Hello,

We are fitting out a test line for a customer who makes small round electrical parts, and we need a floor-standing rotary test machine for it. One seated operator lays in four parts at a time. The machine powers and measures each part twice, then puts passes and rejects in separate places. The site is dry and indoors.

The parts are discs 69.5 mm across and 6 mm thick, 50 g at most. They have two contacts on top, 36 mm apart, and three lugs underneath, one of them wider. Each takes about 0.15 A at 12 V; a shorted one must not draw more than 2 A. A setter must see every reading and adjust its limits without a computer.

We need 900 parts an hour, allowing 8 s to lay four. Passes go to a belt in front, with the middle of the group at least 250 mm beyond the table's edge. Rejects go to a tray on the right, at least 100 mm beyond. Both surfaces are 915 mm above the floor.

The bay is 1,800 mm square and 1,650 mm high, including anything that swings or travels. The goods lift allows 260 kg. Knees need 500 mm of width, 300 mm of depth and 600 mm of height. Operators lean on the table with 300 N, and its edge must sag less than 1 mm.

The site gives 230 V single phase, 500 W at most, and air at 5 bar. Its screens have VESA 75 holes. Distances between hands and moving parts follow ISO 13855. After a stop nothing may sink, and no held part may fall.

We expect ten machines a year at a middle price. The maker is a small special-machine workshop. There is no money for moulds or dies, and its mill takes nothing much over half a metre.

Regards

---

**What the line fixes**

1. **Time.** Four parts at 900 an hour leave 16 s a cycle. Loading takes 8 s, so everything that must not move near hands has 8 s.

2. **Height.** Parts should leave the nest and reach the belt with the same lift stroke. The pocket floor therefore lies 916 mm above the floor, against 915 for the belt. The drive, dial and nest stack up 202 mm, which puts the table top at 720.

**Stations and dial**

3. **Five stations.** They are load, first test, second test, rejects and passes. Four stations would make one unloader serve both outlets. That adds a trip of about 3.2 s and leaves some 910 parts an hour, with no margin. Six would add an idle station, and nests 185 square would then need a dial of about 700 mm even if they touched. With five, the nest centres sit at radius 232 and a 680 mm dial holds their corners.

4. **Cam indexer.** A servo table could stop anywhere, but this dial needs only five stops. A bought roller gear indexer locks mechanically at each one and needs no encoder.
   - Dial, nests and parts have about 0.9 kg m² of inertia.
   - 72 degrees in 0.58 s peaks near 5.5 × 1.26 / 0.58² = 21 rad/s², or about 18 N m.
   - A 180 W worm gear motor gives about 30 N m at the dial.
   - Hub and dial centre on 40 mm spigots, and one dowel sets their angle.

**Holding and measuring the part**

5. **Nests.** Red phenolic laminate insulates and is milled without tooling. Pockets of 70 × 6 mm hold the disc flush. Only one relief, 14 mm wide, takes the wide lug, so the contacts always face the probes.

6. **Heads.** Each carries eight spring probes. They stand 66 mm above the nest while the dial turns. A 70 mm stroke brings them 4 mm past first contact, which the springs take up. Two 12 mm rods in ball bushes guide them. The 32 mm cylinder gives (32² − 12²) × π/4 × 0.5 = 345 N. The stroke sleeve normally holds that force back, but a badly laid part would feel it, so the head's stand is sized for it: the top's two M8 screws take 345 × 163 / 10 / 2 = 2.8 kN each, of about 16 kN preload.

**Carrying parts over the edge**

7. **Air slides.** The front outlet needs 480 − 221 + 250 = 509 mm of travel. The right one, running 18 degrees off square, needs 518. Both get 540. An electric axis would buy positions between the ends that nobody uses. A 20 mm rodless cylinder gives 314 × 0.5 = 157 N for 5.1 kg of carriage and parts. Two forks push the carriage and leave the cylinder 1 mm of side float, so only the rails guide it.

8. **Picking.** Four 20 mm cups sit on sprung holders with 10 mm of stroke. Fully lowered, the free lips are 5 mm under the nest's top. Each cup has its own ejector, so passes and rejects in one nest can be separated.

9. **One column per slide.** A second column at the beam's outer end would stand beyond the table's edge.
   - Sideways, the far carriage gives 50 N × 0.37 m, the beam about 6 N m and braking 40 N × 0.46 m: 43 N m in all.
   - Forward, the load is about 10 N m. A bare 15 mm column would lean 0.5 mm, so a tall gusset stands behind it and two short ones in front.
   - Slots in the adaptor plate set the beam 7 mm each way along its length.

**Table, knees and cabinet**

10. **15 mm top plate.** The knee side has no upper rail. Taken as a strip 340 wide over 800 mm, the edge sags 0.5 mm under 300 N. At 12 mm it would sag 0.95 mm.

11. **Slotted-profile frame.** At ten a year, sawn 6063 profile with brackets avoids a welding fixture and machining after welding. Folded steel forms the knee recess. The backplate stands behind the doors, and the floor pan carries the air valves and computer. On their own, the 112 mm casters would leave the table 76 mm too low. The machine could slip off loose blocks, so a 76 mm spacer sits between each caster and its plate, held by the caster's four M8 screws, which run through it.

12. **Readings on the doors.** Eight panel ammeters, one per probe pair, show the current. A knob sets each high limit and the meter's key the low one. Each line has 6.8 ohms in series.

**Hands, stops and leads**

13. **Two start buttons, 724 mm apart.** Dial, heads, slides and lifts move only while both are held. Measuring continues while the operator loads. Pilot checks close both sides of every cylinder when air is lost, and check valves keep the vacuum.

14. **Moving leads.** Each slide's drag chain carries two 6 mm tubes and one signal cable. Sealed grommets close the table's 32 mm cable holes.

**Making**

- Top plate, dial and beams: routed aluminium 6061, because they exceed the mill. Dowel holes of the top plate and of the dial are each cut in one set-up.
- Feet, columns, gussets, caster spacers and smaller plates: milled 6061, anodised with fits and threads masked.
- Hub: turned C45. Forks, stop bars and dwell cam: milled C45. All are blackened, enough for a dry indoor site.
- Doors, panels, floor pan and knee recess: laser-cut DC01, folded where needed, powder coated.
- Second dowels between metal plates sit in slots with 1 mm of float each way, so hole spacing need not be exact.
- Bought: indexer, gear motor, cylinders, rails, chains, probes, meters, valves, controls and casters.

**Assembly and service**

1. Bolt up posts and rails; fit the knee recess.
2. Wire the backplate on the bench and screw it to the middle rails.
3. Fit the top plate, floor pan, caster spacers and casters.
4. Set the indexer on its dowels, couple the gear motor, then fit switches, hub and dial with nests.
5. Build heads and slides on the bench. Heads drop on dowels; each beam rests on two pins while it is screwed on.
6. Fit the right door, the left door, panels and monitor. Set the machine down on its casters and level it.

The doors open 180 degrees for wiring. The right one opens only after the left.

**Check against the brief**

- **Rate: to be tested.** Heads up 0.7 s, index 0.77 s and unloading 3.16 s make 4.6 s. With loading, that is about 1,140 parts an hour.
- **Set-down: met.** 280 mm beyond the front edge, where 250 is needed, and 121 beyond the right, for 100. At 915 mm height the springs close by 4 mm plus the lugs' length, at most 8 of their 10 mm.
- **Bay: met without guards; to be checked again with them and the moved buttons.** About 1,613 wide with both doors folded back, 1,470 deep (about 1,610 with the monitor swung back) and 1,466 high, in 1,800 × 1,800 × 1,650.
- **Mass: to be weighed.** Estimate 250 kg, of which 245 are the pieces and 5 are allowed for cables and tubes. The guards are not in it; they go up separately.
- **Knee room: met.** 548 wide and 335 deep over the screw heads, 705 high, against 500, 300 and 600.
- **Edge sag: met by calculation,** 0.5 mm of the 1 mm allowed.
- **Shorted part: met by calculation.** A line drops 1.3 V at 0.15 A, so it has 8.7 ohms in all. With the supply set to 13.3 V, a short draws 13.3 / 8.7 = 1.5 A, under the 2 A limit.
- **Limits without a computer, and VESA 75: met** by the doors' knobs and keys and the arm's 75 mm hole spacing.
- **230 V, 500 W: missed at each start; running power to be measured.** Motor and low-voltage supplies deliver about 318 W, leaving 182 W for losses. At each start the motor draws 4.5 A for a moment, or 4.5 × 230 = 1,035 VA, which passes 500 W. Running at full load, 2.5 × 230 = 575 VA passes it too if the power factor is over 0.87. Unless the site agrees to both, a three-phase motor on a frequency inverter with safe torque off must replace the motor and its speed controller; the contactors can't cut an inverter's mains every cycle, and its ramp may lengthen the index.
- **5 bar air: met;** cylinder forces are worked at that pressure. The weakest, a lift's 118 N, raises about 11 N.
- **Nothing sinks or falls after a stop: to be tested,** with leakage over time.
- **ISO 13855: missed.** Seen from above, the nearer start button is 141 mm from the dial's rim. Unshrouded two-hand controls need 250 mm before any stopping distance is added. There is no guard. Fixed guards must enclose dial, heads and the slides' full travel, open only for loading, belt and tray, let no hand reach moving parts at belt or tray, and come off for the goods lift. The start buttons must move out to 250 mm from the loading opening, plus 1.6 mm per millisecond of measured stopping time.
- **Price: not costed;** parts and labour must be priced at ten a year before release. No moulds or dies are needed.

Some weak spots stay open. The dial drive has no torque limiter; a motor breaker and a 1 s time-out stop a jam, but the indexer's maker must confirm that it bears the stall torque, or a limiter must be added. The operator holds both buttons for 4.6 s a cycle. Nests at 922 mm need a high stool. The buyer must be asked about both.

The model below doesn't have the guards, the moved start buttons or the other motor with its inverter yet, and release waits for all of them; for the mains power, a yes from the site will also do.

design.py (build123d, millimetres) builds the pieces and their assembly, and ends with product, the parts list, where each made piece names the folder of its shop programs. Its other words: bodies: what moves as one, the first standing still; joins: how the copies of a body hold; joints: a tree, each at 0 in the pose drawn; stops: copies that meet at the end of a range; loops: pins that close a linkage; couples: gears, screws, belts and cables; cables: drawn only; order: each copy with the way it comes from, and how far; show: about six seconds of the product at work; yearly: how many are made in a year; spec: the ratings, loads, sizes and flows of such a product; drives: what moves each axis; tools: tool points with their payload; unit: two parts of one bought reducer or screw. Part 1 of 5:

FILE: design.py
"""Five-station dial test machine with two probe heads and two air-driven unloading slides."""

import math
from collections import defaultdict
from contextlib import contextmanager
from functools import cache

from build123d import *


def grid(xs, ys):
    return [(x, y) for x in xs for y in ys]


def both(size):
    return (-size, size)


def ring(diameter, count, start=0):
    angles = [math.radians(start + k * 360 / count) for k in range(count)]
    return [(diameter / 2 * math.cos(a), diameter / 2 * math.sin(a)) for a in angles]


# ---------------------------------------------------------------- sizes: screws, pins and sheet
PITCH = {3: 0.5, 4: 0.7, 5: 0.8, 6: 1, 8: 1.25, 10: 1.5}  # ISO 261 coarse
TAP_DRILL = {3: 2.5, 4: 3.3, 5: 4.2, 6: 5, 8: 6.8, 10: 8.5}
CLEAR = {3: 3.4, 4: 4.5, 5: 5.5, 6: 6.6, 8: 9, 10: 11}  # ISO 273 medium
COUNTERBORE = {3: 6.5, 4: 8, 5: 10, 6: 11, 8: 15}
SINK = {m: m + 0.5 for m in COUNTERBORE}
CAP_HEAD = {3: 5.5, 4: 7, 5: 8.5, 6: 10, 8: 13}  # ISO 4762
HEX_KEY = {3: 2.5, 4: 3, 5: 4, 6: 5, 8: 6}
DOWEL, DOWEL_SEAT, DOWEL_DRILL = 6, 5.98, 5.8  # ISO 2338 m6, pressed in its seat and located in an H7 hole
DOWEL_DEPTH, SHORT_DOWEL = 12, 20  # depth in the seat, and the length of the shortest
IRON_SEAT = 5.99  # a lighter press, which cast iron bears
DOWEL_FLOAT = 1  # each way in a slot of H7 width, where the second dowel of a pair only keeps the piece from turning
G_EIGHTH, G_PITCH = 9.73, 0.907  # G1/8 air ports
SHEET, BEND_R = 1.5, 1.5
EDGE_BREAK = 0.25  # on cut edges that a hand meets
CLAMP_BAND, CLAMP_TAB, CLAMP_REACH, CLAMP_WALL = {4: 9, 6: 15}, {4: 0.8, 6: 1.6}, {4: 7, 6: 11}, 1.5  # DIN 3016 cable clamps with a rubber liner, by their screw

# ---------------------------------------------------------------- sizes: cabinet
TABLE, TABLE_T, TABLE_Z, CORNER_R = 960, 15, 720, 50
HALF = TABLE / 2
SPACER_H = 76  # between each caster and its plate
CASTER_H, CASTER_TOP, CASTER_TOP_T, CASTER_HOLES = 112, 90, 5, grid(both(35), both(35))
CASTER_PLATE, CASTER_PLATE_T = 125, 12
FRAME_LOW, FRAME_HIGH = CASTER_H + SPACER_H + CASTER_PLATE_T, TABLE_Z - TABLE_T
CELL = 40  # 40-series profile, slot 8
POST, RAIL_H = 2 * CELL, 2 * CELL
SLOT_LIP, CORE = 4.5, TAP_DRILL[8]
SLOT_HALF = [(4.1, 0), (4.1, -SLOT_LIP), (10, -SLOT_LIP), (10, -7.3), (5, -12.3)]
POST_CORES, POST_TAP = [(60, 20), (60, 60), (20, 60)], 20
POST_ROOM_HALF = [(47, 3.1), (47, 8.5), (53, 14.5), (53, 27), (65.5, 27), (71.5, 33), (77, 33), (77, 47), (71.5, 47), (65.5, 53)]
RAIL_ROOM_QUARTER = [(17, 7), (11.5, 7), (5.5, 13)]
RAIL_Z = (FRAME_LOW + RAIL_H / 2, FRAME_HIGH - RAIL_H / 2)
SLOT_Z = (RAIL_Z[0] + CELL / 2, RAIL_Z[1] - CELL / 2)  # the slots next to the opening
MID_Z = sum(RAIL_Z) / 2
OPENING, OPENING_H = TABLE - 2 * POST, RAIL_Z[1] - RAIL_Z[0] - RAIL_H
INSIDE, RAIL_LINE = HALF - CELL, HALF - CELL / 2
KNEE_Y = 280
KNEE_X = -140
MIDDLE_Y = -40  # rails behind the backplate
CROSS_L, MIDDLE_L, SHORT_L = 2 * INSIDE, INSIDE - KNEE_X - CELL, OPENING / 2 - KNEE_Y
MIDDLE_X, CROSS_X = INSIDE - MIDDLE_L / 2, KNEE_X + CELL / 2
BRACKET_T, BRACKET_L, BRACKET_H = 6, 38, 76  # two screws a leg
TABLE_SCREWS = [*grid(both(288), both(RAIL_LINE)), *grid((RAIL_LINE, CROSS_X), both(362))]
KNEE_SCREWS = grid(both(200), SLOT_Z)
KNEE_TOP, KNEE_NOTCH = FRAME_HIGH - 1, 5
KNEE_LIP, KNEE_LIP_Z, ACCESS_HOLE = 30, (370, 682), 12  # a driver reaches the lips' screws through plugged holes
PAN_SCREWS = [*grid(both(260), both(RAIL_LINE)), *grid((RAIL_LINE, CROSS_X), both(220)), *grid([-RAIL_LINE], both(320)), *grid((40, 300), [MIDDLE_Y])]
PAN_INSET = 8
PANEL_H = SLOT_Z[1] - SLOT_Z[0] + 30  # right and rear panels
PANEL_SCREWS = grid((-340, 0, 340), both(SLOT_Z[1] - MID_Z))
VENT_W, VENT_PITCH = 5, 10
FAN_AT, FAN_HOLES = (-200, 60), grid(both(52.5), both(52.5))  # 120 fan
REGULATOR_AT, REGULATOR_HOLES, AIR_HOLE = (-200, 60), grid(both(18), [45]), (-115, 60)
GLAND_AT, LEAD_HOLE, GROMMET_HOLE = (-400, -330), (370, 110), 20
MAIN_SWITCH_AT, MAIN_SWITCH_HOLE, MAIN_SWITCH_HOLES = (250, 60), 10, grid(both(18), both(18))
AIR_ROW = -290
MANIFOLD_AT, MANIFOLD_HOLES = (130, AIR_ROW), grid(both(82), both(25))
AIR_VALVES_AT, AIR_VALVE_HOLES = grid((265, 355), [AIR_ROW]), grid([0], both(37))  # two-hand valve and dump valve
COMPUTER_AT, COMPUTER_HOLES = (200, 200), grid(both(98), both(45))
FRAME_EARTH_Y, TABLE_EARTH_AT, PAN_EARTH_AT = -250, (-20, -135), (-30, -330)
KNEE_EARTH_AT, SIDE_EARTH_AT, REAR_EARTH_AT = (-220, 420), (60, -100), (140, -100)

# ---------------------------------------------------------------- sizes: doors, from the middle of the opening
DOOR_GAP, DOOR_DEPTH = 1.5, 15
DOOR_W, DOOR_H = OPENING / 2 - 2 * DOOR_GAP, OPENING_H - 4
DOOR_X = OPENING / 4
DOOR_LIP, DOOR_LIP_ROOT = (80, 17), DOOR_DEPTH + 0.5  # the right door's lip lies behind the left door, so one lock holds both
HINGE_Y, LEAF, LEAF_HOLES = 110, (30, 48, 5), grid([CELL / 2], both(13))
METER, METER_CUT = (96, 48), (92, 45)  # IEC 61554 cut-out
COUNTER, COUNTER_CUT = (56, 28), (52, 25)
METER_ROW, KNOB_OFF = 91, 46
LEFT_METERS = grid((-276, -137), (-25, -25 - METER_ROW))
RIGHT_COLUMNS, RIGHT_ROW = (78, 203, 328), 26
RIGHT_METERS = [(RIGHT_COLUMNS[0], RIGHT_ROW + METER_ROW), *grid(RIGHT_COLUMNS, [RIGHT_ROW])]
COUNTERS = grid(RIGHT_COLUMNS[1:], [RIGHT_ROW + METER_ROW])
LEFT_KNOBS = [(x, y + KNOB_OFF) for x, y in LEFT_METERS]
RIGHT_KNOBS = grid(RIGHT_COLUMNS[:2], (RIGHT_ROW - KNOB_OFF, RIGHT_ROW + METER_ROW - KNOB_OFF))
KNOB_HOLE, BUTTON_HOLE = 7.3, 22.3  # IEC 60947-5-1 for the buttons
BUTTONS = [(49 + 42 * k, -57) for k in range(8)]
CONTROLLER_AT, CONTROLLER_CUT, CONTROLLER_HOLES = (208, -120), (81, 53), grid(both(45), [0])
LATCH_AT, LATCH_D, LATCH_FLATS = (-47, 20), 19, 16
DOOR_BAR, DOOR_BAR_T = (40, PANEL_H + 10), 5
DOOR_STUD = (350, -145)  # earth
DOOR_CLAMPS = {"left door": (13, 6), "right door": (20, 6)}  # bundle and screw
DOOR_CLAMP_AT, POST_CLAMP_Y = (320, 84), -60
DOOR_LOOP_X, DOOR_LOOP_DEPTH, DOOR_LOOP_R = 370, 150, 35
MOTOR_CORD_D = 7
DOOR_CORDS = {  # x, y and diameter in the bundle
    "left door": {"lines": (2.5, -1, 7), "limits": (-3, 2, 5), "data": (-3, -3, 4), "earth": (1, 4.5, 3)},
    "right door": {
        "lines": (3, 5.5, 7), "limits": (-1, -0.5, 5), "data": (-7.5, -1, 4), "earth": (-1.5, 8, 3), "passes": (7.5, -2.5, 4),
        "rejects": (7.5, 2, 4), "buttons": (-4, -5.5, 6), "mains": (2.5, -6, 7), "run": (4, 0, 4), "motor": (-5, 4, MOTOR_CORD_D),
    },
}
CATCHES, CATCH_HOLES = grid(both(12), [110]), grid([0], both(14))
BOX_X, BOX_Y, BOX, BOX_BASE_H, BOX_ARCH = -446, 362, (68, 125, 60), 35, (56, 9)
BOX_BUTTONS = grid([0], (-24, 28))
BOX_HOLES, BOX_CABLE_D = grid([14], both(24)), 12
PLASTIC_TAP = 12  # depth of an M4 thread in a plastic case
CAN_AT, CAN_D, CAN_H = (-374, -278), 57, 198

# ---------------------------------------------------------------- sizes: dial and its drive, heights over the table
DIAL_X, DIAL_D, DIAL_T, DIAL_Z = -100, 680, 12, 175
STATIONS, LOAD_ANGLE = 5, 180
INDEX = 360 / STATIONS
SLIDE_ANGLES = (LOAD_ANGLE + INDEX, LOAD_ANGLE + 2 * INDEX)
HEAD_ANGLES = (LOAD_ANGLE - INDEX, LOAD_ANGLE - 2 * INDEX)
NEST, NEST_T, NEST_R, NEST_CORNER = 185, 15, 232, 10
POCKETS = grid(both(50), both(50))
POCKET_D, POCKET_DEPTH, WELL_D, WELL_DEPTH, POCKET_HOLE = 70, 6, 54, 10, 10
# The part is a disc 69.5 x 6 that lies flush with the nest, with two contacts on top and three lugs underneath
RELIEF_D, RELIEFS = 10, ring(58, 3, 30)[1:]
KEY_RELIEF_D, KEY_RELIEF = 14, ring(54, 1, 30)  # only this one takes the part's wide lug, which brings the contacts under the probes
NEST_SCREWS, NEST_DOWELS = ring(150, 4), grid(both(30), [0])
SPIGOT, SPIGOT_PLAY = 40, 0.03  # H7/h6
HUB_D, HUB_BORE, HUB_RECESS, HUB_SPIGOT_H, HUB_CHAMFER = 120, 20, 6, 10, 0.5
HUB_SCREWS, HUB_DOWEL = ring(76, 6), ring(76, 1, 30)
FLANGE_Z = 150  # indexer's output face
HUB_H = DIAL_Z - FLANGE_Z
CAM_X, CAM_Z, CAM_SHAFT = 70, 62, 20
INDEXER_X, INDEXER_Y, INDEXER_H, INDEXER_FOOT = (-70, 125), 80, 125, 14
INDEXER_HOLES, INDEXER_DOWELS = grid((-52, 115), both(95)), grid([-20], both(95))
TURRET_BEARING, TURRET_SEATS = (35, 62, 18), (7, 100)  # 32007
TURRET_RELIEF = (54, 2)  # under the lower bearing, so that only its outer ring rests on the housing
CAM_BEARING, CAM_SEAT = (CAM_SHAFT, 47, 15), 58  # 30204
TURRET_SEAL, CAM_SEAL = (TURRET_BEARING[0], 50, 7), (CAM_SHAFT, 35, 7)
FOLLOWERS, FOLLOWER_D, FOLLOWER_REACH = 2 * STATIONS, 16, 47
GEAR_Y, GEAR_HALF, GEAR_FOOT, WORM_Z = -222, 36, 10, 45
GEAR_HOLES = grid((-66, 30), both(45))
COUPLING_Y, COUPLING_D, COUPLING_HUB, COUPLING_GAP = -131, 55, 30, 18  # jaw coupling 24: takes up 0.2 of offset and 0.9 degrees
CAM_END, GEAR_END = COUPLING_Y + COUPLING_GAP / 2, COUPLING_Y - COUPLING_GAP / 2
KEY, KEY_SEAT = (6, 6, 25), CAM_SHAFT / 2 - 3.5  # DIN 6885
DWELL_Y, DWELL_T, DWELL_R, DWELL_LOBE, DWELL_NOSE, DWELL_HOLE = 100, 12, 20, 25, 10, 12.3
DWELL_BRACKET_X, DWELL_BRACKET, DWELL_BRACKET_T, DWELL_BRACKET_HOLES = 135, (40, 32, 80), 4, grid([25], both(8))
HOME_R, HOME_ANGLE, STAND_ANGLE = 275, LOAD_ANGLE - INDEX / 2, -58
HOME_SWITCH, HOME_TOP, HOME_HOLES = (18, 18, 36), 168.5, (138, 152)
STAND_X, STAND_T, STAND_TOP = (-20, 85), 12, 165
STAND_FOOT_X, STAND_FOOT_Y, STAND_SCREWS, STAND_FOOT_ROW = (-25, 90), (0, 46), (5, 60), 34
CABLE_HOLE, SPARE_HOLE = 32, (310, 102)  # each is sealed by a grommet with a membrane
DRIVE_CABLE_HOLES = [(-80, -140), (-60, 160)]
MOTOR_CORDS, SENSOR_CORDS = ((0, 0, MOTOR_CORD_D), (8, 0, 3)), ((3, 0, 4), (-3, 0, 4))  # x, y and diameter in the grommet

# ---------------------------------------------------------------- sizes: slides; x outward along the beam, y from its outer face to the tool
SLIDE_SKEW, STROKE, TOOL_Y, AXIS_Z = 90 - INDEX, 540, 96, 415
SLIDE_POSE = (0, 60)
COLUMN_X, COLUMN_W, COLUMN_T, COLUMN_TOP = -103, 110, 15, 478
FOOT_Y, FOOT_T = (-112, 44), 20
FOOT_SCREWS, FOOT_DOWELS = grid(both(35), (-98, -58)), grid(both(22), [20])
ADAPTOR_W, ADAPTOR_T, ADAPTOR_LOW, ADAPTOR_TRAVEL = 200, 25, 340, 14  # its slots set the beam along its length
COLUMN_FACE = -ADAPTOR_T - COLUMN_T
COLUMN_SCREWS, ADAPTOR_SCREWS = grid(both(45), (353, 468)), grid(both(80), (380, 440))
COLUMN_FOOT_SCREWS, COLUMN_FOOT_DOWELS, ADAPTOR_DOWELS = both(22), both(42), grid(both(30), [410])
GUSSET_T = 15
TALL_TOP, TALL_TOP_W, TALL_SLOT, TALL_SLOT_AT, TALL_SCREWS, TALL_FOOT_SCREW = 390, 30, (30, 116), (-66, 158), (60, 320), -85
SIDE_TOP, SIDE_TOP_W, SIDE_SLOT, SIDE_SLOT_AT, SIDE_SCREWS, SIDE_FOOT_SCREW = 183, 52, (26, 96), (4, 94), (70, 160), 26
SIDE_X = (COLUMN_W - GUSSET_T) / 2
BEAM_L, BEAM_T, BEAM_Z = 750, 12, (-65, 70)  # heights from the slide's axis
WINDOW_H, WINDOW_Z, WINDOWS, TIE_HOLE = 58, -2, ((45, 313), (-310, -240)), (-273, 61)
LEDGE_PINS = grid(both(85), [AXIS_Z + BEAM_Z[0] - DOWEL / 2])  # the beam rests on them
END_W, END_T, END_LOW, END_SCREWS = 46, 15, -60, (-35, 45)
STOP_Y, STOP_Z, STOP_L = 30, -35, 80
ABSORBER_Z, ABSORBER_D, ABSORBER_PITCH, ABSORBER_L = 45, 14, 1.5, 106
GUIDE_Z, GUIDE_L, GUIDE_PITCH, GUIDE_H, GUIDE_SINK, GUIDE_TOP = 48, 660, 40, 10, 4.5, 16  # miniature 15 profile rail
GUIDE_SCREWS = [2 * GUIDE_PITCH * k for k in range(-4, 5)]
BLOCK_HOLES = grid(both(12.5), both(12.5))
TUBE_Y, TUBE_D, TUBE_HALF, TUBE_END, TUBE_THREAD = 32, 21.6, 328, 13, 20
SLIDER, SLIDER_FLOAT = (66, 36), 1  # it floats sideways between two forks, so that only the rails guide the carriage
FORK_T, FORK_LOW, FORK_H, FORK_SLOT, FORK_PLAY, FORK_SCREWS = 10, 20, 60, 30, 0.05, both(22)
FORK_X = (SLIDER[0] + FORK_T) / 2 + FORK_PLAY
TUBE_BRACKET_W, TUBE_BRACKET_Z, TUBE_BRACKET_T, TUBE_BRACKET_SCREWS = 36, (-20, 35), 8, both(14)
END_SWITCH_D, END_SWITCH_L, END_SWITCH_Z, END_SWITCH_GAP = 8, 40, 25, 2  # it faces a steel fork, and two nuts set it
END_SWITCH_X = STROKE / 2 + FORK_X + FORK_T / 2 + END_SWITCH_GAP
CARRIAGE_W, CARRIAGE_T, CARRIAGE_Z = 100, 12, (-115, 65)
CARRIAGE_Y = TUBE_Y + SLIDER[1] / 2 + SLIDER_FLOAT
CARRIAGE_FACE = CARRIAGE_Y + CARRIAGE_T
STOP_BAR_H, STOP_BAR_T, BLOCK_SINK = 32, CARRIAGE_Y - BEAM_T - GUIDE_TOP, 8.2
STOP_X = (STROKE + CARRIAGE_W) / 2
LIFT, LIFT_LOW, LIFT_STROKE, LIFT_GAP, LIFT_PLATE_T = (83, 36, 87), -114, 50, 6, 10
LIFT_HOLES, LIFT_PORTS, LIFT_RODS, LIFT_PLATE_HOLES = grid(both(15.5), (14, 44)), (21, 75), both(27), both(14)
LIFT_Y = CARRIAGE_FACE + LIFT[1] / 2
LIFT_REED_X = -33  # on the side of the ejectors' plug
TOOL, TOOL_T, TOOL_CORNER = 130, 10, 15
TOOL_TOP = LIFT_LOW - LIFT_GAP - LIFT_PLATE_T
HOLDER_D, HOLDER_PITCH, HOLDER_SLEEVE, HOLDER_STEM = 10, 1, (-6, 20), (-16, 28)  # from the tool plate's underside
CUP_H = 12  # the lift takes the lips to 5 under the nest's top, so a part presses the sprung holders in by half their stroke
EJECTOR_BASE, EJECTOR_Z, EJECTOR_HOLES = (84, 44, 30), 5, grid(both(35), [0])
EJECTOR, EJECTOR_RISE, EJECTOR_PORT_RISE = (12, 66, 60), 4, 10  # one to a cup; its middle and its port over the base's middle
EJECTORS = [EJECTOR[0] * (k - 1.5) for k in range(len(POCKETS))]
HOOD, HOOD_AT = (12, 22, 16), (48, -8, 19)  # the ejectors' plug, in which the leads of reeds, lift valve and lamp branch off
LIFT_VALVE_BASE, LIFT_VALVE_AT, LIFT_VALVE_HOLES, LIFT_VALVE_PORTS = (68, 28, 18), (14, 58), grid((-4, 28), [-9]), grid((-28, -17), [-9])
LIFT_VALVE, LIFT_CHECK, LIFT_VALVE_RISE = (68, 10, 24), (48, 10, 20), 7  # the valve stands on its pilot check plate
INLET_D, INLET_L, PORT_D, PORT_L = 11, 6, 8, 4  # push-in collars for tubes of 6 and 4
EJECTOR_INLET = (EJECTOR_BASE[0] / 2 + INLET_L, 12, 9)
LIFT_VALVE_INLET = (LIFT_VALVE_BASE[0] / 2 + INLET_L, LIFT_VALVE_RISE, LIFT_VALVE_BASE[2] / 2)
TRAY, TRAY_T, TRAY_SCREWS = (45, 20), 3, (-320, -50, 220, 350)
TRAY_CORNER = 0.5  # as extruded
CHAIN_PITCH, CHAIN_H, CHAIN_W, CHAIN_Y, CHAIN_START = 30, 36, 40, 21, -362
RUN_LINKS, BEND_LINKS = 13, 6
LINK_TURN, LINKS, ROLLED = 180 / BEND_LINKS, 2 * RUN_LINKS + BEND_LINKS, STROKE // (2 * CHAIN_PITCH)
LAST_PIN = RUN_LINKS + BEND_LINKS + ROLLED
CHAIN_LOW = BEAM_Z[1] + TRAY_T + CHAIN_H / 2
CHAIN_HIGH = CHAIN_LOW + CHAIN_PITCH / math.sin(math.radians(LINK_TURN / 2))
CHAIN_FLOOR, CHAIN_HOLES = 3, (-6, 8)
CHAIN_BRACKET_X, CHAIN_BRACKET_FOOT, CHAIN_BRACKET_SCREWS = (-110, -66), (-28, 31, 65), grid([-40], (39, 57))
CHAIN_BRACKET_TOP, CHAIN_BRACKET_TIP, CHAIN_BRACKET_T, CHAIN_BRACKET_R = CHAIN_HIGH - CHAIN_H / 2, 4, 5, 6.5
CHAIN_END_X = CHAIN_START + STROKE / 2  # the last pin, from the carriage's middle
LAMP, LAMP_AT, LAMP_HOLES = (32, 108, 30), (-114, 194), grid([11], (-48, -36))
LOOM_D, LOOM_HOLES = 24, ((4, 95), (171, -41))

# ---------------------------------------------------------------- sizes: probe heads; x outward from the nest's middle
HEAD_W, HEAD_X, UPRIGHT_T, HEAD_REACH, HEAD_TOP, HEAD_TOP_T = 200, 143, 20, -45, 410, 15
HEAD_BACK, HEAD_FOOT_X = HEAD_X + UPRIGHT_T, 228
HEAD_STROKE, HEAD_POSE = 70, (0, 45)
HEAD_WINDOW, HEAD_WINDOW_Z = (70, 128), 284
HEAD_GUSSET_Y, HEAD_GUSSET_TOP, HEAD_GUSSET_TOP_W, HEAD_GUSSET_SCREWS, HEAD_GUSSET_FOOT_SCREW = 88, 325, 20, (90, 270), 200
UPRIGHT_SCREWS, UPRIGHT_DOWELS = (grid([HEAD_X + UPRIGHT_T / 2], both(y)) for y in (55, 80))
HEAD_FOOT_SCREWS, HEAD_DOWELS, HEAD_CABLE_AT = grid((180, 212), both(58)), grid([196], both(34)), (196, 0)
HEAD_CORDS = ((0, 6, 6), (-5, -4, 6), (5, -4, 6), (-8, 4, 3), (8, 4, 3))  # probe cable, tubes and switch leads in the grommet
HEAD_NOSE, HEAD_CAP_D, HEAD_PORTS, HEAD_REAR = 24, 38, (15, 160), 188
ROD_Y, ROD_D, ROD_L, ROD_SEAT, ROD_CHAMFER, ROD_TAP = 66, 12, 180, 2, 0.5, 16
BUSH_D, BUSH_FLANGE_T, BUSH_HOLES = 21, 6, ring(32, 4, 45)  # LMF12UU
CROSSBAR, CROSSBAR_T, CROSSBAR_Z = (40, 170), 12, 322
PROBE_PLATE, PROBE_PLATE_T, PROBE_SCREWS, PROBE_NUT_HOLE = 150, 8, grid(both(12), both(36)), 24
PROBE_DOWELS = grid([0], both(50))
PROBE_D, PROBES = 3, [(x + dx, y) for x, y in POCKETS for dx in both(18)]  # the part's contacts lie outside the cup's lip
PROBE_CLAMP, PROBE_CLAMP_X, UPRIGHT_CLAMP_Z = (HEAD_CORDS[0][2], 4), 55, 180  # cable and screw; the cable's loop lies between two such clamps
CABLE_POST_AT, CABLE_POST_D, CABLE_POST_L = (75, -10), 12, 108
ARM_Z, ARM_SCREWS = 335, both(30)
MONITOR, MONITOR_AT, MONITOR_TURN, MONITOR_TILT, MONITOR_DEPTH = (345, 282), (-567, 315, 1079), -56, 8, 38
VESA = grid(both(37.5), both(37.5))  # VESA 75

# ---------------------------------------------------------------- sizes: backplate, from its middle
BACKPLATE, BACKPLATE_T, BACKPLATE_SCREWS = (520, 425), 4, grid(both(200), both(SLOT_Z[1] - MID_Z))
DIN_L, DIN_HOLES, UPPER_ROW, LOWER_ROW = 240, grid(both(100), [0]), 105, -67  # EN 60715 35 x 7.5
DIN_RAILS = [(-125, UPPER_ROW), (125, UPPER_ROW), (-125, LOWER_ROW)]
DUCT_L, DUCT, DUCT_ROWS, DUCT_HOLES = 500, 40, (15, -150), grid((-210, 10, 210), [0])
DEVICE_H = 90
BOARD, BOARD_T, BOARD_HOLES, STANDOFF = (104, 90), 1.6, grid(both(47), both(40)), 10
BOARDS = [(70, LOWER_ROW), (190, LOWER_ROW)]
EARTH_STUD, TERMINAL_T = (-230, 165), 0.8
WASHER_M4, WASHER_M6, SPRING_WASHER, CONTACT_WASHER = (4.3, 9, 0.8), (6.4, 12, 1.6), (4.1, 7.6, 0.9), (4.1, 14, 1.2)

# ---------------------------------------------------------------- modelling helpers
UP, DOWN, LEFT, RIGHT, FRONT, BACK = (0, 0, 1), (0, 0, -1), (-1, 0, 0), (1, 0, 0), (0, -1, 0), (0, 1, 0)
CUT = Mode.SUBTRACT
ON_BASE, UNDER = (Align.CENTER, Align.CENTER, Align.MIN), (Align.CENTER, Align.CENTER, Align.MAX)


def spot(x, y, z, way=UP, along=None):
    """A place whose z axis points the given way: out of the work, for a hole or a screw."""
    return Plane((x, y, z), x_dir=along, z_dir=way).location


def spots(points, z=0, way=UP, along=RIGHT):
    return [spot(x, y, z, way, along) for x, y in points]


def within(frames, places):
    return [frame * place for frame in frames for place in places]


def shifted(points, by):
    return [(x + by[0], y + by[1]) for x, y in points]


def plan(places):
    return [(place.position.X, place.position.Y) for place in places]


def clamp_eye(d, m):
    """Where a cable passes its clamp, from the foot of the clamp's screw; it runs along x."""
    return (0, d / 2 + CLAMP_REACH[m], d / 2 + CLAMP_WALL)


def block(xs, ys, zs, mode=Mode.ADD):
    with Locations((sum(xs) / 2, sum(ys) / 2, sum(zs) / 2)):
        Box(abs(xs[1] - xs[0]), abs(ys[1] - ys[0]), abs(zs[1] - zs[0]), mode=mode)


def barrel(d, z0, z1, places=(Location(),), mode=Mode.ADD):
    with Locations(*[place * Pos(0, 0, min(z0, z1)) for place in places]):
        Cylinder(d / 2, abs(z1 - z0), align=ON_BASE, mode=mode)


def prism(outline, z0, z1, plane=Plane.XY, mode=Mode.ADD):
    extrude(plane.offset(z0) * outline, amount=z1 - z0, dir=plane.z_dir, mode=mode)


def hexagon(flats):
    with BuildSketch(mode=Mode.PRIVATE) as sketch:
        RegularPolygon(flats / 2, 6, major_radius=False)
    return sketch.sketch


def rounded(w, h, r, at=(0, 0)):
    with BuildSketch(mode=Mode.PRIVATE) as sketch:
        with Locations(at):
            RectangleRounded(w, h, r)
    return sketch.sketch


def drill(places, d, depth):
    barrel(d, -depth, 0, places, CUT)


def tap(places, m, depth):
    """A blind thread, with three pitches of tap drill under it."""
    drill(places, m, depth)
    drill(places, TAP_DRILL[m], depth + 3 * PITCH[m])


def ream(places, d, pin=DOWEL_DEPTH):
    """A blind hole for so much of a dowel, with room for the reamer's lead under it."""
    drill(places, d, pin + 1)
    drill(places, DOWEL_DRILL, pin + 2)


def dowel_slot(pair, z, depth, way=UP):
    """For the second dowel of a pair: a slot that points at the first."""
    (x0, y0), (x, y) = pair
    with BuildSketch(mode=Mode.PRIVATE) as slot:
        SlotCenterToCenter(2 * DOWEL_FLOAT, DOWEL)
    extrude(spot(x, y, z, way, (x - x0, y - y0, 0)) * slot.sketch, amount=-depth, mode=CUT)


def dowel_pair(pair, t, slot_depth=DOWEL_DEPTH + 1):
    """A hole through a plate for the first dowel, and a slot from above for the second."""
    drill(spots(pair[:1], t), DOWEL, t)
    dowel_slot(pair, t, slot_depth)


def break_sheet_edges(sheet):
    """Chamfers both sides of each cut, which is a face no wider than the sheet is thick."""
    cuts = [face for face in sheet.faces() if face.area < SHEET * face.outer_wire().length / 2]
    chamfer([edge for face in cuts for edge in face.edges() if edge.length > SHEET + EDGE_BREAK], EDGE_BREAK)


def counterbore(places, m, through, sink=None):
    drill(places, CLEAR[m], through)
    drill(places, COUNTERBORE[m], sink or SINK[m])


def countersink(places, m, through):
    """ISO 10642: 2.24 d at 90 degrees."""
    drill(places, CLEAR[m], through)
    with Locations(*places):
        Cone(CLEAR[m] / 2, 1.12 * m, 1.12 * m - CLEAR[m] / 2, align=UNDER, mode=CUT)


def fold(place, length, rise, t, r):
    """A flange that bends toward the place's +z from an edge along its y; the sheet lies at x < 0, z = 0 to t."""
    with BuildSketch(Plane.XZ, mode=Mode.PRIVATE) as section:
        with Locations((0, r + t)):
            Circle(r + t)
            Circle(r, mode=CUT)
        Rectangle(r + t, r + t, align=Align.MIN, mode=Mode.INTERSECT)
        with Locations((r, r + t)):
            Rectangle(t, rise - r - t, align=Align.MIN)
    extrude(place * section.sketch, amount=length / 2, both=True)


# ---------------------------------------------------------------- frames of the sub-assemblies
CORNERS = [Rot(0, 0, 90 * k) * Pos(-HALF, -HALF, 0) for k in range(4)]
DOORS = spot(0, -HALF, MID_Z, FRONT, RIGHT)
SIDE_PANEL, REAR_PANEL = spot(HALF, 0, MID_Z, RIGHT, BACK), spot(0, HALF, MID_Z, BACK, LEFT)
CONTROLS = spot(MIDDLE_X, MIDDLE_Y - CELL / 2 - BACKPLATE_T, MID_Z, FRONT, RIGHT)
BOXES = [Pos(BOX_X, y, TABLE_Z) for y in both(BOX_Y)]
DIAL = Pos(DIAL_X, 0, TABLE_Z)
CAM = DIAL * spot(CAM_X, 0, CAM_Z, BACK, RIGHT)
GEAR_MOTOR = DIAL * Pos(CAM_X, GEAR_Y, CAM_Z)
COUPLING = DIAL * Pos(CAM_X, COUPLING_Y, CAM_Z)
DWELL_STAND = DIAL * Pos(DWELL_BRACKET_X, DWELL_Y + DWELL_T / 2, 0)
HOME = Rot(0, 0, HOME_ANGLE) * Pos(HOME_R, 0, 0)
STAND = DIAL * HOME * Rot(0, 0, STAND_ANGLE - HOME_ANGLE)
NESTS = [Rot(0, 0, LOAD_ANGLE + k * INDEX) * Pos(NEST_R, 0, 0) for k in range(STATIONS)]
SLIDES = [DIAL * Rot(0, 0, a) * Pos(NEST_R, 0, 0) * Rot(0, 0, SLIDE_SKEW) * Pos(STROKE / 2, -TOOL_Y, AXIS_Z) for a in SLIDE_ANGLES]
COLUMNS = [slide * Pos(COLUMN_X, 0, -AXIS_Z) for slide in SLIDES]
CARRIAGES = [slide * Pos(pose - STROKE / 2, 0, 0) for slide, pose in zip(SLIDES, SLIDE_POSE)]
TOOL_PLACE = Pos(0, TOOL_Y, 0) * Rot(0, 0, -SLIDE_SKEW)
TOOL_SCREWS = plan(within([TOOL_PLACE.inverse()], spots(grid(LIFT_PLATE_HOLES, [LIFT_Y]))))
EJECTOR_PLACE = spot(0, CARRIAGE_FACE, EJECTOR_Z, BACK, LEFT)
HOOD_PLACE = EJECTOR_PLACE * Pos(HOOD_AT)
LIFT_VALVE_PLACE = spot(LIFT_VALVE_AT[0], CARRIAGE_FACE, LIFT_VALVE_AT[1], BACK, LEFT)
HEADS = [DIAL * Rot(0, 0, a) * Pos(NEST_R, 0, 0) for a in HEAD_ANGLES]
RAMS = [head * Pos(0, 0, -pose) for head, pose in zip(HEADS, HEAD_POSE)]
SCREEN = Pos(*MONITOR_AT) * Rot(0, 0, MONITOR_TURN) * Rot(MONITOR_TILT, 0, 0) * Plane.XZ.location
ARM = HEADS[0] * Pos(HEAD_X + UPRIGHT_T / 2, HEAD_W / 2, ARM_Z)


def upright(y):
    """Stands a plate drawn in x and height with its underside at y and its top face toward -y."""
    return spot(0, y, 0, FRONT, RIGHT)


def crosswise(x):
    """Stands a plate drawn in y and height with its underside at x and its top face toward +x."""
    return spot(x, 0, 0, RIGHT, BACK)


# ================================================================ made pieces: cabinet
def t_slots(mouths):
    """Cuts a slot at each (x, y, angle); at angle 0 it opens toward +y."""
    with Locations(*[Location((x, y), angle) for x, y, angle in mouths]):
        Polygon(*[(-x, y) for x, y in SLOT_HALF], *SLOT_HALF[::-1], align=None, mode=CUT)


def corner_outline(size):
    with BuildSketch(mode=Mode.PRIVATE) as outline:
        Rectangle(size, size, align=Align.MIN)
        fillet(outline.vertices().sort_by_distance((0, 0, 0))[0], CORNER_R)
    return outline.sketch


@cache
def post_section():
    with BuildSketch() as section:
        add(corner_outline(POST))
        near, far = CELL / 2, POST - CELL / 2
        t_slots([(far, 0, 180), (0, far, 90), (POST, near, -90), (POST, far, -90), (near, POST, 0), (far, POST, 0)])
        with Locations(*POST_CORES):
            Circle(CORE / 2, mode=CUT)
        with BuildLine():
            room = [*POST_ROOM_HALF, (53, 53), *[(y, x) for x, y in POST_ROOM_HALF[::-1]]]
            Polyline(*room)
            RadiusArc(room[-1], room[0], 3 - CORNER_R)
        make_face(mode=CUT)
    return section.sketch


@cache
def rail_section():
    with BuildSketch() as section:
        Rectangle(CELL, RAIL_H)
        t_slots([(0, CELL, 0), (0, -CELL, 180), *[(x, y, -math.copysign(90, x)) for x, y in grid(both(CELL / 2), both(CELL / 2))]])
        with Locations(*grid([0], both(CELL / 2))):
            Circle(CORE / 2, mode=CUT)
        upper = [*RAIL_ROOM_QUARTER, *[(-x, y) for x, y in RAIL_ROOM_QUARTER[::-1]]]
        Polygon(*upper, *[(-x, -y) for x, y in upper], align=None, mode=CUT)
        with Locations(*grid(both(15), both(35))):
            Rectangle(5, 5, mode=CUT)
    return section.sketch


@cache
def make_corner_post():
    with BuildPart() as post:
        extrude(post_section(), amount=FRAME_HIGH - FRAME_LOW, dir=UP)
        drill(spots(POST_CORES, 0, DOWN), 8, POST_TAP)
    return post.part


def frame_rail(length):
    with BuildPart() as rail:
        prism(rail_section(), -length / 2, length / 2)
    return rail.part


@cache
def make_long_rail():
    return frame_rail(OPENING)


@cache
def make_cross_rail():
    return frame_rail(CROSS_L)


@cache
def make_middle_rail():
    return frame_rail(MIDDLE_L)


@cache
def make_short_rail():
    with BuildPart() as rail:
        prism(rail_section(), -SHORT_L / 2, SHORT_L / 2)
        drill(spots(grid([0], both(CELL / 2)), SHORT_L / 2), 8, POST_TAP)
    return rail.part


@cache
def make_caster_plate():
    with BuildPart() as plate:
        extrude(corner_outline(CASTER_PLATE), amount=CASTER_PLATE_T)
        counterbore(spots(POST_CORES, 0, DOWN), 8, CASTER_PLATE_T)
        drill(spots(shifted(CASTER_HOLES, (CASTER_PLATE / 2, CASTER_PLATE / 2)), CASTER_PLATE_T), 8, CASTER_PLATE_T)
    return plate.part


@cache
def make_caster_spacer():
    with BuildPart() as spacer:
        with BuildSketch():
            RectangleRounded(CASTER_TOP, CASTER_TOP, 8)
        extrude(amount=SPACER_H)
        drill(spots(CASTER_HOLES, SPACER_H), CLEAR[8], SPACER_H)
    return spacer.part


@cache
def make_top_plate():
    def through(frames, points, d):
        drill(spots(plan(within(frames, spots(points))), TABLE_T), d, TABLE_T)

    with BuildPart() as plate:
        with BuildSketch():
            RectangleRounded(TABLE, TABLE, CORNER_R)
        extrude(amount=TABLE_T)
        chamfer(plate.edges().filter_by(Plane.XY), EDGE_BREAK)
        counterbore(spots(TABLE_SCREWS, TABLE_T), 6, TABLE_T)
        through([DIAL], INDEXER_HOLES, 8)
        dowel_pair(plan(within([DIAL], spots(INDEXER_DOWELS))), TABLE_T)
        for frames, screws, dowels in ((COLUMNS, FOOT_SCREWS, FOOT_DOWELS), (HEADS, HEAD_FOOT_SCREWS, HEAD_DOWELS)):
            through(frames, screws, 8)
            through(frames, dowels, DOWEL_SEAT)
        through([GEAR_MOTOR], GEAR_HOLES, 8)
        through([DWELL_STAND], DWELL_BRACKET_HOLES, 5)
        through([STAND], grid(STAND_SCREWS, [STAND_FOOT_ROW]), 5)
        through([Location()], [TABLE_EARTH_AT], 4)
        through(BOXES, BOX_HOLES, CLEAR[4])
        through(BOXES, BOX_BUTTONS[:1], BOX_CABLE_D)
        through(HEADS, [HEAD_CABLE_AT], CABLE_HOLE)
        through([Location()], [*DRIVE_CABLE_HOLES, SPARE_HOLE], CABLE_HOLE)
        for column, hole in zip(COLUMNS, LOOM_HOLES):
            through([column], [hole], CABLE_HOLE)
    return plate.part


@cache
def make_floor_pan():
    edge, notch = HALF - PAN_INSET, HALF - CASTER_PLATE - 1
    with BuildPart() as pan:
        with BuildSketch() as blank:
            Rectangle(2 * edge, 2 * notch)
            Rectangle(2 * notch, 2 * edge)
            with Locations((KNEE_X, 0)):
                Rectangle(HALF, 2 * KNEE_Y, align=(Align.MAX, Align.CENTER), mode=CUT)
            fillet(blank.vertices(), 2)
        extrude(amount=SHEET)
        break_sheet_edges(pan)
        drill(spots(PAN_SCREWS, SHEET), CLEAR[6], SHEET)
        drill(spots(shifted(MANIFOLD_HOLES, MANIFOLD_AT) + shifted(COMPUTER_HOLES, COMPUTER_AT), SHEET), CLEAR[4], SHEET)
        drill(within(spots(AIR_VALVES_AT, SHEET), spots(AIR_VALVE_HOLES)), CLEAR[4], SHEET)
        drill(spots([GLAND_AT], SHEET), 16.3, SHEET)  # M16 gland
    return pan.part


KNEE_FRONT, KNEE_POST, KNEE_WALL = SHEET / 2 - HALF, (OPENING - SHEET) / 2, KNEE_Y - SHEET / 2  # middle of the sheet
KNEE_LINE = [(KNEE_LIP - HALF, KNEE_POST), (KNEE_FRONT, KNEE_POST), (KNEE_FRONT, KNEE_WALL), (KNEE_X - SHEET / 2, KNEE_WALL)]
KNEE_LIP_SCREWS = [spot(-RAIL_LINE, side * (OPENING / 2 - SHEET), z, (0, -side, 0), UP) for side in both(1) for z in KNEE_LIP_Z]
KNEE_ACCESS = [spot(-RAIL_LINE, side * (KNEE_Y - SHEET), z, (0, -side, 0), UP) for side in both(1) for z in KNEE_LIP_Z]
KNEE_END_SCREWS = [spot(-RAIL_LINE, side * (KNEE_Y - SHEET), RAIL_Z[0] + dz, (0, -side, 0)) for side in both(1) for dz in both(CELL / 2)]
KNEE_BACK_SCREWS = [spot(KNEE_X - SHEET, y, z, LEFT, BACK) for y, z in KNEE_SCREWS]


@cache
def make_knee_well():
    with BuildPart() as well:
        with BuildSketch(Plane.XY.offset(FRAME_LOW)):
            with BuildLine():
                FilletPolyline(*KNEE_LINE, *[(x, -y) for x, y in KNEE_LINE[::-1]], radius=BEND_R + SHEET / 2)
            trace(line_width=SHEET)
        extrude(amount=KNEE_TOP - FRAME_LOW, dir=UP)
        for reach, ys in ((KNEE_NOTCH, both(HALF)), (KNEE_LIP, (KNEE_Y, HALF)), (KNEE_LIP, (-HALF, -KNEE_Y))):  # the short rails show under the returns
            block((-HALF, reach - HALF), ys, (FRAME_LOW, FRAME_LOW + RAIL_H + 1), CUT)
        break_sheet_edges(well)
        drill(KNEE_END_SCREWS, CLEAR[8], SHEET)
        drill(KNEE_BACK_SCREWS + KNEE_LIP_SCREWS, CLEAR[6], SHEET)
        drill(KNEE_ACCESS, ACCESS_HOLE, SHEET)
    return well.part


def panel(vents, holes):
    with BuildPart() as sheet:
        with BuildSketch():
            RectangleRounded(OPENING - 2, PANEL_H, 3)
            for x, y, length in vents:
                with Locations((x, y)):
                    SlotOverall(length, VENT_W, mode=CUT)
        extrude(amount=SHEET)
        break_sheet_edges(sheet)
        for points, d in [(PANEL_SCREWS, CLEAR[6]), *holes]:
            drill(spots(points, SHEET), d, SHEET)
    return sheet.part


@cache
def make_side_panel():
    grille = [(FAN_AT[0], FAN_AT[1] + VENT_PITCH * k, 2 * round(math.sqrt(57**2 - (VENT_PITCH * k) ** 2))) for k in range(-5, 6)]
    return panel(grille, [(shifted(FAN_HOLES, FAN_AT) + shifted(MAIN_SWITCH_HOLES, MAIN_SWITCH_AT), CLEAR[4]), ([MAIN_SWITCH_AT], MAIN_SWITCH_HOLE)])


@cache
def make_rear_panel():
    vents = [(x, -110 + VENT_PITCH * k, 90) for x in (-300, -20) for k in range(8)]
    return panel(vents, [(shifted(REGULATOR_HOLES, REGULATOR_AT), CLEAR[4]), ([AIR_HOLE, LEAD_HOLE], GROMMET_HOLE)])


DOOR_FLAT = (DOOR_W - 2 * (BEND_R + SHEET), DOOR_H - 2 * (BEND_R + SHEET))


def door(side, windows, holes):
    """A folded tray with its face at z = 0; the cut-outs are given from the middle of the opening."""
    hinge_holes = [(side * (OPENING / 2 - x), y + dy) for y in both(HINGE_Y) for x, dy in LEAF_HOLES]
    with BuildPart() as tray:
        with BuildSketch():
            Rectangle(*DOOR_FLAT)
            with Locations((-side * DOOR_X, 0)):
                for points, size in windows:
                    with Locations(*points):
                        Rectangle(*size, mode=CUT)
                for points, d in [(hinge_holes, CLEAR[5]), *holes]:
                    with Locations(*points):
                        Circle(d / 2, mode=CUT)
        extrude(amount=-SHEET)
        if side < 0:
            prism(Pos(LATCH_AT[0] + DOOR_X, LATCH_AT[1]) * double_d(LATCH_D + 0.3, LATCH_FLATS + 0.3), -SHEET, 0, mode=CUT)
        for k in range(4):
            fold(Rot(0, 0, 90 * k) * spot(DOOR_FLAT[k % 2] / 2, 0, 0, DOWN, RIGHT), DOOR_FLAT[1 - k % 2] - 2, DOOR_DEPTH, SHEET, BEND_R)
        if side > 0:
            block((-DOOR_W / 2, SHEET - DOOR_W / 2), both(DOOR_LIP[0] / 2), (-DOOR_LIP_ROOT, -DOOR_DEPTH))
            fold(spot(SHEET - DOOR_W / 2, 0, -DOOR_LIP_ROOT, LEFT, DOWN), *DOOR_LIP, SHEET, BEND_R)
    return tray.part


def double_d(d, flats):
    with BuildSketch(mode=Mode.PRIVATE) as sketch:
        Circle(d / 2)
        Rectangle(flats, 2 * d, mode=Mode.INTERSECT)
    return sketch.sketch


@cache
def make_left_door():
    return door(-1, [(LEFT_METERS, METER_CUT)], [(LEFT_KNOBS, KNOB_HOLE)])


@cache
def make_right_door():
    windows = [(RIGHT_METERS, METER_CUT), (COUNTERS, COUNTER_CUT), ([CONTROLLER_AT], CONTROLLER_CUT)]
    return door(1, windows, [(RIGHT_KNOBS, KNOB_HOLE), (BUTTONS, BUTTON_HOLE), (shifted(CONTROLLER_HOLES, CONTROLLER_AT), CLEAR[4])])


DOOR_BAR_SCREWS = grid([0], both(SLOT_Z[1] - MID_Z))
CATCH_SCREWS = [point for catch in CATCHES for point in shifted(CATCH_HOLES, catch)]


@cache
def make_door_bar():
    with BuildPart() as bar:
        with BuildSketch():
            RectangleRounded(*DOOR_BAR, 3)
        extrude(amount=DOOR_BAR_T)
        drill(spots(DOOR_BAR_SCREWS, DOOR_BAR_T), CLEAR[6], DOOR_BAR_T)
        drill(spots(CATCH_SCREWS, DOOR_BAR_T), CLEAR[4], DOOR_BAR_T)
    return bar.part


DIN_SCREWS = [point for rail in DIN_RAILS for point in shifted(DIN_HOLES, rail)]
DUCT_SCREWS = [point for y in DUCT_ROWS for point in shifted(DUCT_HOLES, (0, y))]
STANDOFFS = [point for board in BOARDS for point in shifted(BOARD_HOLES, board)]


@cache
def make_backplate():
    with BuildPart() as plate:
        with BuildSketch():
            RectangleRounded(*BACKPLATE, 5)
        extrude(amount=-BACKPLATE_T)
        drill(spots(BACKPLATE_SCREWS), CLEAR[6], BACKPLATE_T)
        drill(spots([*DIN_SCREWS, *DUCT_SCREWS, EARTH_STUD]), 4, BACKPLATE_T)
        drill(spots(STANDOFFS), 3, BACKPLATE_T)
    return plate.part


@cache
def make_relay_board():
    with BuildPart() as board:
        with BuildSketch():
            Rectangle(*BOARD)
        extrude(amount=BOARD_T)
        drill(spots(BOARD_HOLES, BOARD_T), 3.2, BOARD_T)
    return board.part


# ================================================================ made pieces: dial
@cache
def make_dial():
    with BuildPart() as dial:
        barrel(DIAL_D, 0, DIAL_T)
        chamfer(dial.edges().filter_by(GeomType.CIRCLE), EDGE_BREAK)
        drill([spot(0, 0, DIAL_T)], SPIGOT, DIAL_T)
        chamfer(dial.edges().group_by(Axis.Z)[0].sort_by(SortBy.RADIUS)[0], HUB_CHAMFER)
        drill(spots(HUB_SCREWS, DIAL_T), CLEAR[8], DIAL_T)
        drill(spots(HUB_DOWEL, DIAL_T), DOWEL, DIAL_T)
        drill(within(NESTS, spots(NEST_DOWELS, DIAL_T)), DOWEL_SEAT, DIAL_T)
        drill([HOME * spot(0, 0, DIAL_T), *within(NESTS, spots(NEST_SCREWS, DIAL_T))], 5, DIAL_T)
    return dial.part


@cache
def make_dial_hub():
    with BuildPart() as hub:
        barrel(HUB_D, 0, HUB_H)
        barrel(SPIGOT - SPIGOT_PLAY, HUB_H, HUB_H + HUB_SPIGOT_H)
        barrel(SPIGOT, 0, HUB_RECESS, mode=CUT)
        circles = hub.edges().filter_by(GeomType.CIRCLE)
        chamfer([*circles.group_by(Axis.Z)[0], *circles.group_by(Axis.Z)[-1], circles.group_by(Axis.Z)[-2].sort_by(SortBy.RADIUS)[-1]], HUB_CHAMFER)
        barrel(HUB_BORE, 0, HUB_H + HUB_SPIGOT_H, mode=CUT)
        drill(spots(HUB_SCREWS, HUB_H), CLEAR[8], HUB_H)
        drill(spots(HUB_DOWEL, HUB_H), DOWEL, HUB_H)
    return hub.part


@cache
def make_nest():
    with BuildPart() as nest:
        with BuildSketch():
            RectangleRounded(NEST, NEST, NEST_CORNER)
        extrude(amount=NEST_T)
        pockets = spots(POCKETS, NEST_T)
        drill(pockets, POCKET_D, POCKET_DEPTH)
        drill(pockets, WELL_D, WELL_DEPTH)
        drill(within(pockets, spots(RELIEFS)), RELIEF_D, WELL_DEPTH)
        drill(within(pockets, spots(KEY_RELIEF)), KEY_RELIEF_D, WELL_DEPTH)
        drill(pockets, POCKET_HOLE, NEST_T)
        counterbore(spots(NEST_SCREWS, NEST_T), 5, NEST_T)
        drill(spots(NEST_DOWELS, NEST_T), DOWEL, NEST_T)
    return nest.part


DWELL_SET_SCREW = spot(0, -DWELL_R, DWELL_T / 2, FRONT)


@cache
def make_dwell_cam():
    with BuildPart() as cam:
        with BuildSketch() as outline:
            Circle(DWELL_R)
            with Locations((DWELL_LOBE - DWELL_NOSE, 0)):
                Circle(DWELL_NOSE)
            fillet([v for v in outline.vertices() if abs(math.hypot(v.X, v.Y) - DWELL_R) < 0.01 and abs(v.Y) > 1], 8)
            Circle(CAM_SHAFT / 2, mode=CUT)
        extrude(amount=DWELL_T)
        drill([DWELL_SET_SCREW], 5, DWELL_R - CAM_SHAFT / 2 + 1)
    return cam.part

@cache
def make_dwell_bracket():
    (foot, width, height), t = DWELL_BRACKET, DWELL_BRACKET_T
    with BuildPart() as bracket:
        block((2 * t, foot), both(width / 2), (0, t))
        fold(spot(2 * t, 0, 0, UP, LEFT), width, height, t, t)
        drill(spots(DWELL_BRACKET_HOLES, t), CLEAR[5], t)
        drill([spot(t, 0, CAM_Z, RIGHT)], DWELL_HOLE, t)  # M12 switch
    return bracket.part


STAND_Y = HOME_SWITCH[1] / 2


@cache
def make_sensor_stand():
    with BuildPart() as stand:
        block(STAND_X, (STAND_T, STAND_TOP), (0, STAND_T))
        drill(spots(grid([0], HOME_HOLES), STAND_T), 3, STAND_T)
        tap([spot(x, STAND_T, STAND_T / 2, FRONT) for x in STAND_SCREWS], 5, 12)
    return stand.part


@cache
def make_sensor_foot():
    with BuildPart() as foot:
        block(STAND_FOOT_X, STAND_FOOT_Y, (0, STAND_T))
        counterbore(spots(grid(STAND_SCREWS, [STAND_Y + STAND_T / 2]), 0, DOWN), 5, STAND_T)
        counterbore(spots(grid(STAND_SCREWS, [STAND_FOOT_ROW]), STAND_T), 5, STAND_T)
    return foot.part


# ================================================================ made pieces: slides
COLUMN_DOWELS = grid(COLUMN_FOOT_DOWELS, [COLUMN_FACE + COLUMN_T / 2])
FOOT_UNDER = {8: grid(COLUMN_FOOT_SCREWS, [COLUMN_FACE + COLUMN_T / 2]), 6: [(0, TALL_FOOT_SCREW)], 5: grid(both(SIDE_X), [SIDE_FOOT_SCREW])}


@cache
def make_column_foot():
    with BuildPart() as foot:
        block(both(COLUMN_W / 2), FOOT_Y, (0, FOOT_T))
        counterbore(spots(FOOT_SCREWS, FOOT_T), 8, FOOT_T)
        dowel_pair(FOOT_DOWELS, FOOT_T, slot_depth=FOOT_T)
        dowel_pair(COLUMN_DOWELS, FOOT_T)
        for m, points in FOOT_UNDER.items():
            counterbore(spots(points, 0, DOWN), m, FOOT_T)
    return foot.part


@cache
def make_column():
    with BuildPart() as column:
        block(both(COLUMN_W / 2), (FOOT_T, COLUMN_TOP), (0, COLUMN_T))
        counterbore(spots(COLUMN_SCREWS, COLUMN_T), 6, COLUMN_T)
        counterbore(spots(grid(both(SIDE_X), SIDE_SCREWS), COLUMN_T), 5, COLUMN_T)
        counterbore(spots(grid([0], TALL_SCREWS), 0, DOWN), 6, COLUMN_T)
        tap([spot(x, FOOT_T, COLUMN_T / 2, FRONT) for x in COLUMN_FOOT_SCREWS], 8, 22)
        ream([spot(x, FOOT_T, COLUMN_T / 2, FRONT) for x in COLUMN_FOOT_DOWELS], DOWEL_SEAT)
        ream(spots(ADAPTOR_DOWELS[:1], 0, DOWN), DOWEL, SHORT_DOWEL - DOWEL_DEPTH)
        dowel_slot(ADAPTOR_DOWELS, 0, SHORT_DOWEL - DOWEL_DEPTH + 1, DOWN)
    return column.part


def gusset(back, toe, top, top_w, m, screws, foot_screw, slot=None, slot_at=None):
    """A tapered plate that stands on a foot with its upright edge at back, tapped in both edges."""
    way = math.copysign(1, toe - back)
    with BuildPart() as plate:
        with BuildSketch() as outline:
            Polygon(*[(back, FOOT_T), (toe, FOOT_T), (back + way * top_w, top), (back, top)][:: int(way)], align=None)
            fillet(outline.vertices().sort_by_distance((toe, top, 0))[0], 8)
            if slot:
                with Locations(slot_at):
                    SlotOverall(slot[1], slot[0], rotation=90, mode=CUT)
        extrude(amount=GUSSET_T, dir=UP)
        tap([spot(back, z, GUSSET_T / 2, (-way, 0, 0)) for z in screws] + [spot(foot_screw, FOOT_T, GUSSET_T / 2, FRONT)], m, 14)
    return plate.part


@cache
def make_tall_gusset():
    return gusset(COLUMN_FACE, FOOT_Y[0], TALL_TOP, TALL_TOP_W, 6, TALL_SCREWS, TALL_FOOT_SCREW, TALL_SLOT, TALL_SLOT_AT)


@cache
def make_side_gusset():
    return gusset(-ADAPTOR_T, FOOT_Y[1], SIDE_TOP, SIDE_TOP_W, 5, SIDE_SCREWS, SIDE_FOOT_SCREW, SIDE_SLOT, SIDE_SLOT_AT)


@cache
def make_adaptor_plate():
    with BuildPart() as plate:
        block(both(ADAPTOR_W / 2), (ADAPTOR_LOW, COLUMN_TOP), (0, ADAPTOR_T))
        for width, depth in ((COUNTERBORE[6], SINK[6]), (CLEAR[6], ADAPTOR_T)):
            with BuildSketch(Plane.XY.offset(ADAPTOR_T)):
                with Locations(*ADAPTOR_SCREWS):
                    SlotCenterToCenter(ADAPTOR_TRAVEL, width)
            extrude(amount=-depth, mode=CUT)
        tap(spots(COLUMN_SCREWS, ADAPTOR_T), 6, 18)
        ream(spots(ADAPTOR_DOWELS, ADAPTOR_T) + spots(LEDGE_PINS, 0, DOWN), DOWEL_SEAT)
    return plate.part


TUBE_BRACKET_X = TUBE_HALF + TUBE_BRACKET_T / 2


@cache
def make_beam():
    with BuildPart() as beam:
        block(both(BEAM_L / 2), BEAM_Z, (0, BEAM_T))
        with BuildSketch():
            for start, end in WINDOWS:
                with Locations(((start + end) / 2, WINDOW_Z)):
                    SlotOverall(end - start, WINDOW_H)
        extrude(amount=BEAM_T, mode=CUT)
        drill(spots(shifted(ADAPTOR_SCREWS, (COLUMN_X, -AXIS_Z)), BEAM_T), 6, BEAM_T)
        drill(spots([TIE_HOLE], BEAM_T), CLEAR[6], BEAM_T)
        counterbore(spots(grid(both(TUBE_BRACKET_X), TUBE_BRACKET_SCREWS), BEAM_T), 4, BEAM_T)
        tap(spots(grid(GUIDE_SCREWS, both(GUIDE_Z)), 0, DOWN), 3, 6)
        tap([spot(x, BEAM_Z[1], BEAM_T / 2, BACK) for x in TRAY_SCREWS], 3, 9)
        tap([spot(side * BEAM_L / 2, z, BEAM_T / 2, (side, 0, 0)) for side in both(1) for z in END_SCREWS], 5, 13)
    return beam.part


@cache
def make_end_plate():
    with BuildPart() as plate:
        block((0, END_W), (END_LOW, BEAM_Z[1]), (0, END_T))
        drill(spots(grid([BEAM_T / 2], END_SCREWS), END_T), CLEAR[5], END_T)
        drill([spot(STOP_Y, ABSORBER_Z, END_T)], ABSORBER_D, END_T)  # M14 x 1.5
        drill([spot(STOP_Y, STOP_Z, END_T)], 10, END_T)
    return plate.part


@cache
def make_cylinder_bracket():
    with BuildPart() as bracket:
        block((BEAM_T, BEAM_T + TUBE_BRACKET_W), TUBE_BRACKET_Z, (0, TUBE_BRACKET_T))
        drill([spot(TUBE_Y, 0, TUBE_BRACKET_T)], TUBE_THREAD + 0.5, TUBE_BRACKET_T)
        drill([spot(TUBE_Y, END_SWITCH_Z, TUBE_BRACKET_T)], END_SWITCH_D + 0.5, TUBE_BRACKET_T)
        tap([spot(BEAM_T, z, TUBE_BRACKET_T / 2, LEFT) for z in TUBE_BRACKET_SCREWS], 4, 10)
    return bracket.part


@cache
def make_driver_fork():
    with BuildPart() as fork:
        block((FORK_LOW, CARRIAGE_Y), both(FORK_H / 2), (0, FORK_T))
        drill([spot(TUBE_Y, 0, FORK_T)], FORK_SLOT, FORK_T)
        block((FORK_LOW, TUBE_Y), both(FORK_SLOT / 2), (0, FORK_T), CUT)
        tap([spot(CARRIAGE_Y, z, FORK_T / 2, RIGHT) for z in FORK_SCREWS], 4, 11)
    return fork.part


@cache
def make_stop_bar():
    with BuildPart() as bar:
        block(both(CARRIAGE_W / 2), both(STOP_BAR_H / 2), (0, STOP_BAR_T))
        drill(spots(BLOCK_HOLES, STOP_BAR_T), CLEAR[3], STOP_BAR_T)
    return bar.part


BLOCK_SCREWS = [point for z in both(GUIDE_Z) for point in shifted(BLOCK_HOLES, (0, z))]
FORK_HOLES = grid(both(FORK_X), FORK_SCREWS)
LIFT_VALVE_SCREWS = shifted([(-x, y) for x, y in LIFT_VALVE_HOLES], LIFT_VALVE_AT)


@cache
def make_carriage_plate():
    with BuildPart() as plate:
        block(both(CARRIAGE_W / 2), CARRIAGE_Z, (0, CARRIAGE_T))
        counterbore(spots(BLOCK_SCREWS, 0, DOWN), 3, CARRIAGE_T, BLOCK_SINK)
        counterbore(spots(FORK_HOLES, 0, DOWN), 4, CARRIAGE_T)
        drill(spots(shifted(LIFT_HOLES, (0, LIFT_LOW)), CARRIAGE_T), 5, CARRIAGE_T)
        drill(spots(shifted(EJECTOR_HOLES, (0, EJECTOR_Z)) + LIFT_VALVE_SCREWS + CHAIN_BRACKET_SCREWS, CARRIAGE_T), 4, CARRIAGE_T)
    return plate.part


@cache
def make_tool_plate():
    with BuildPart() as plate:
        with BuildSketch():
            RectangleRounded(TOOL, TOOL, TOOL_CORNER)
        extrude(amount=TOOL_T)
        drill(spots(POCKETS, TOOL_T), HOLDER_D, TOOL_T)  # M10 x 1
        counterbore(spots(TOOL_SCREWS, 0, DOWN), 5, TOOL_T)
    return plate.part


CHAIN_FIXED_SCREWS = [(CHAIN_START + x, CHAIN_Y) for x in CHAIN_HOLES]
CHAIN_MOVING_SCREWS = [(CHAIN_END_X + x, CHAIN_Y) for x in CHAIN_HOLES]
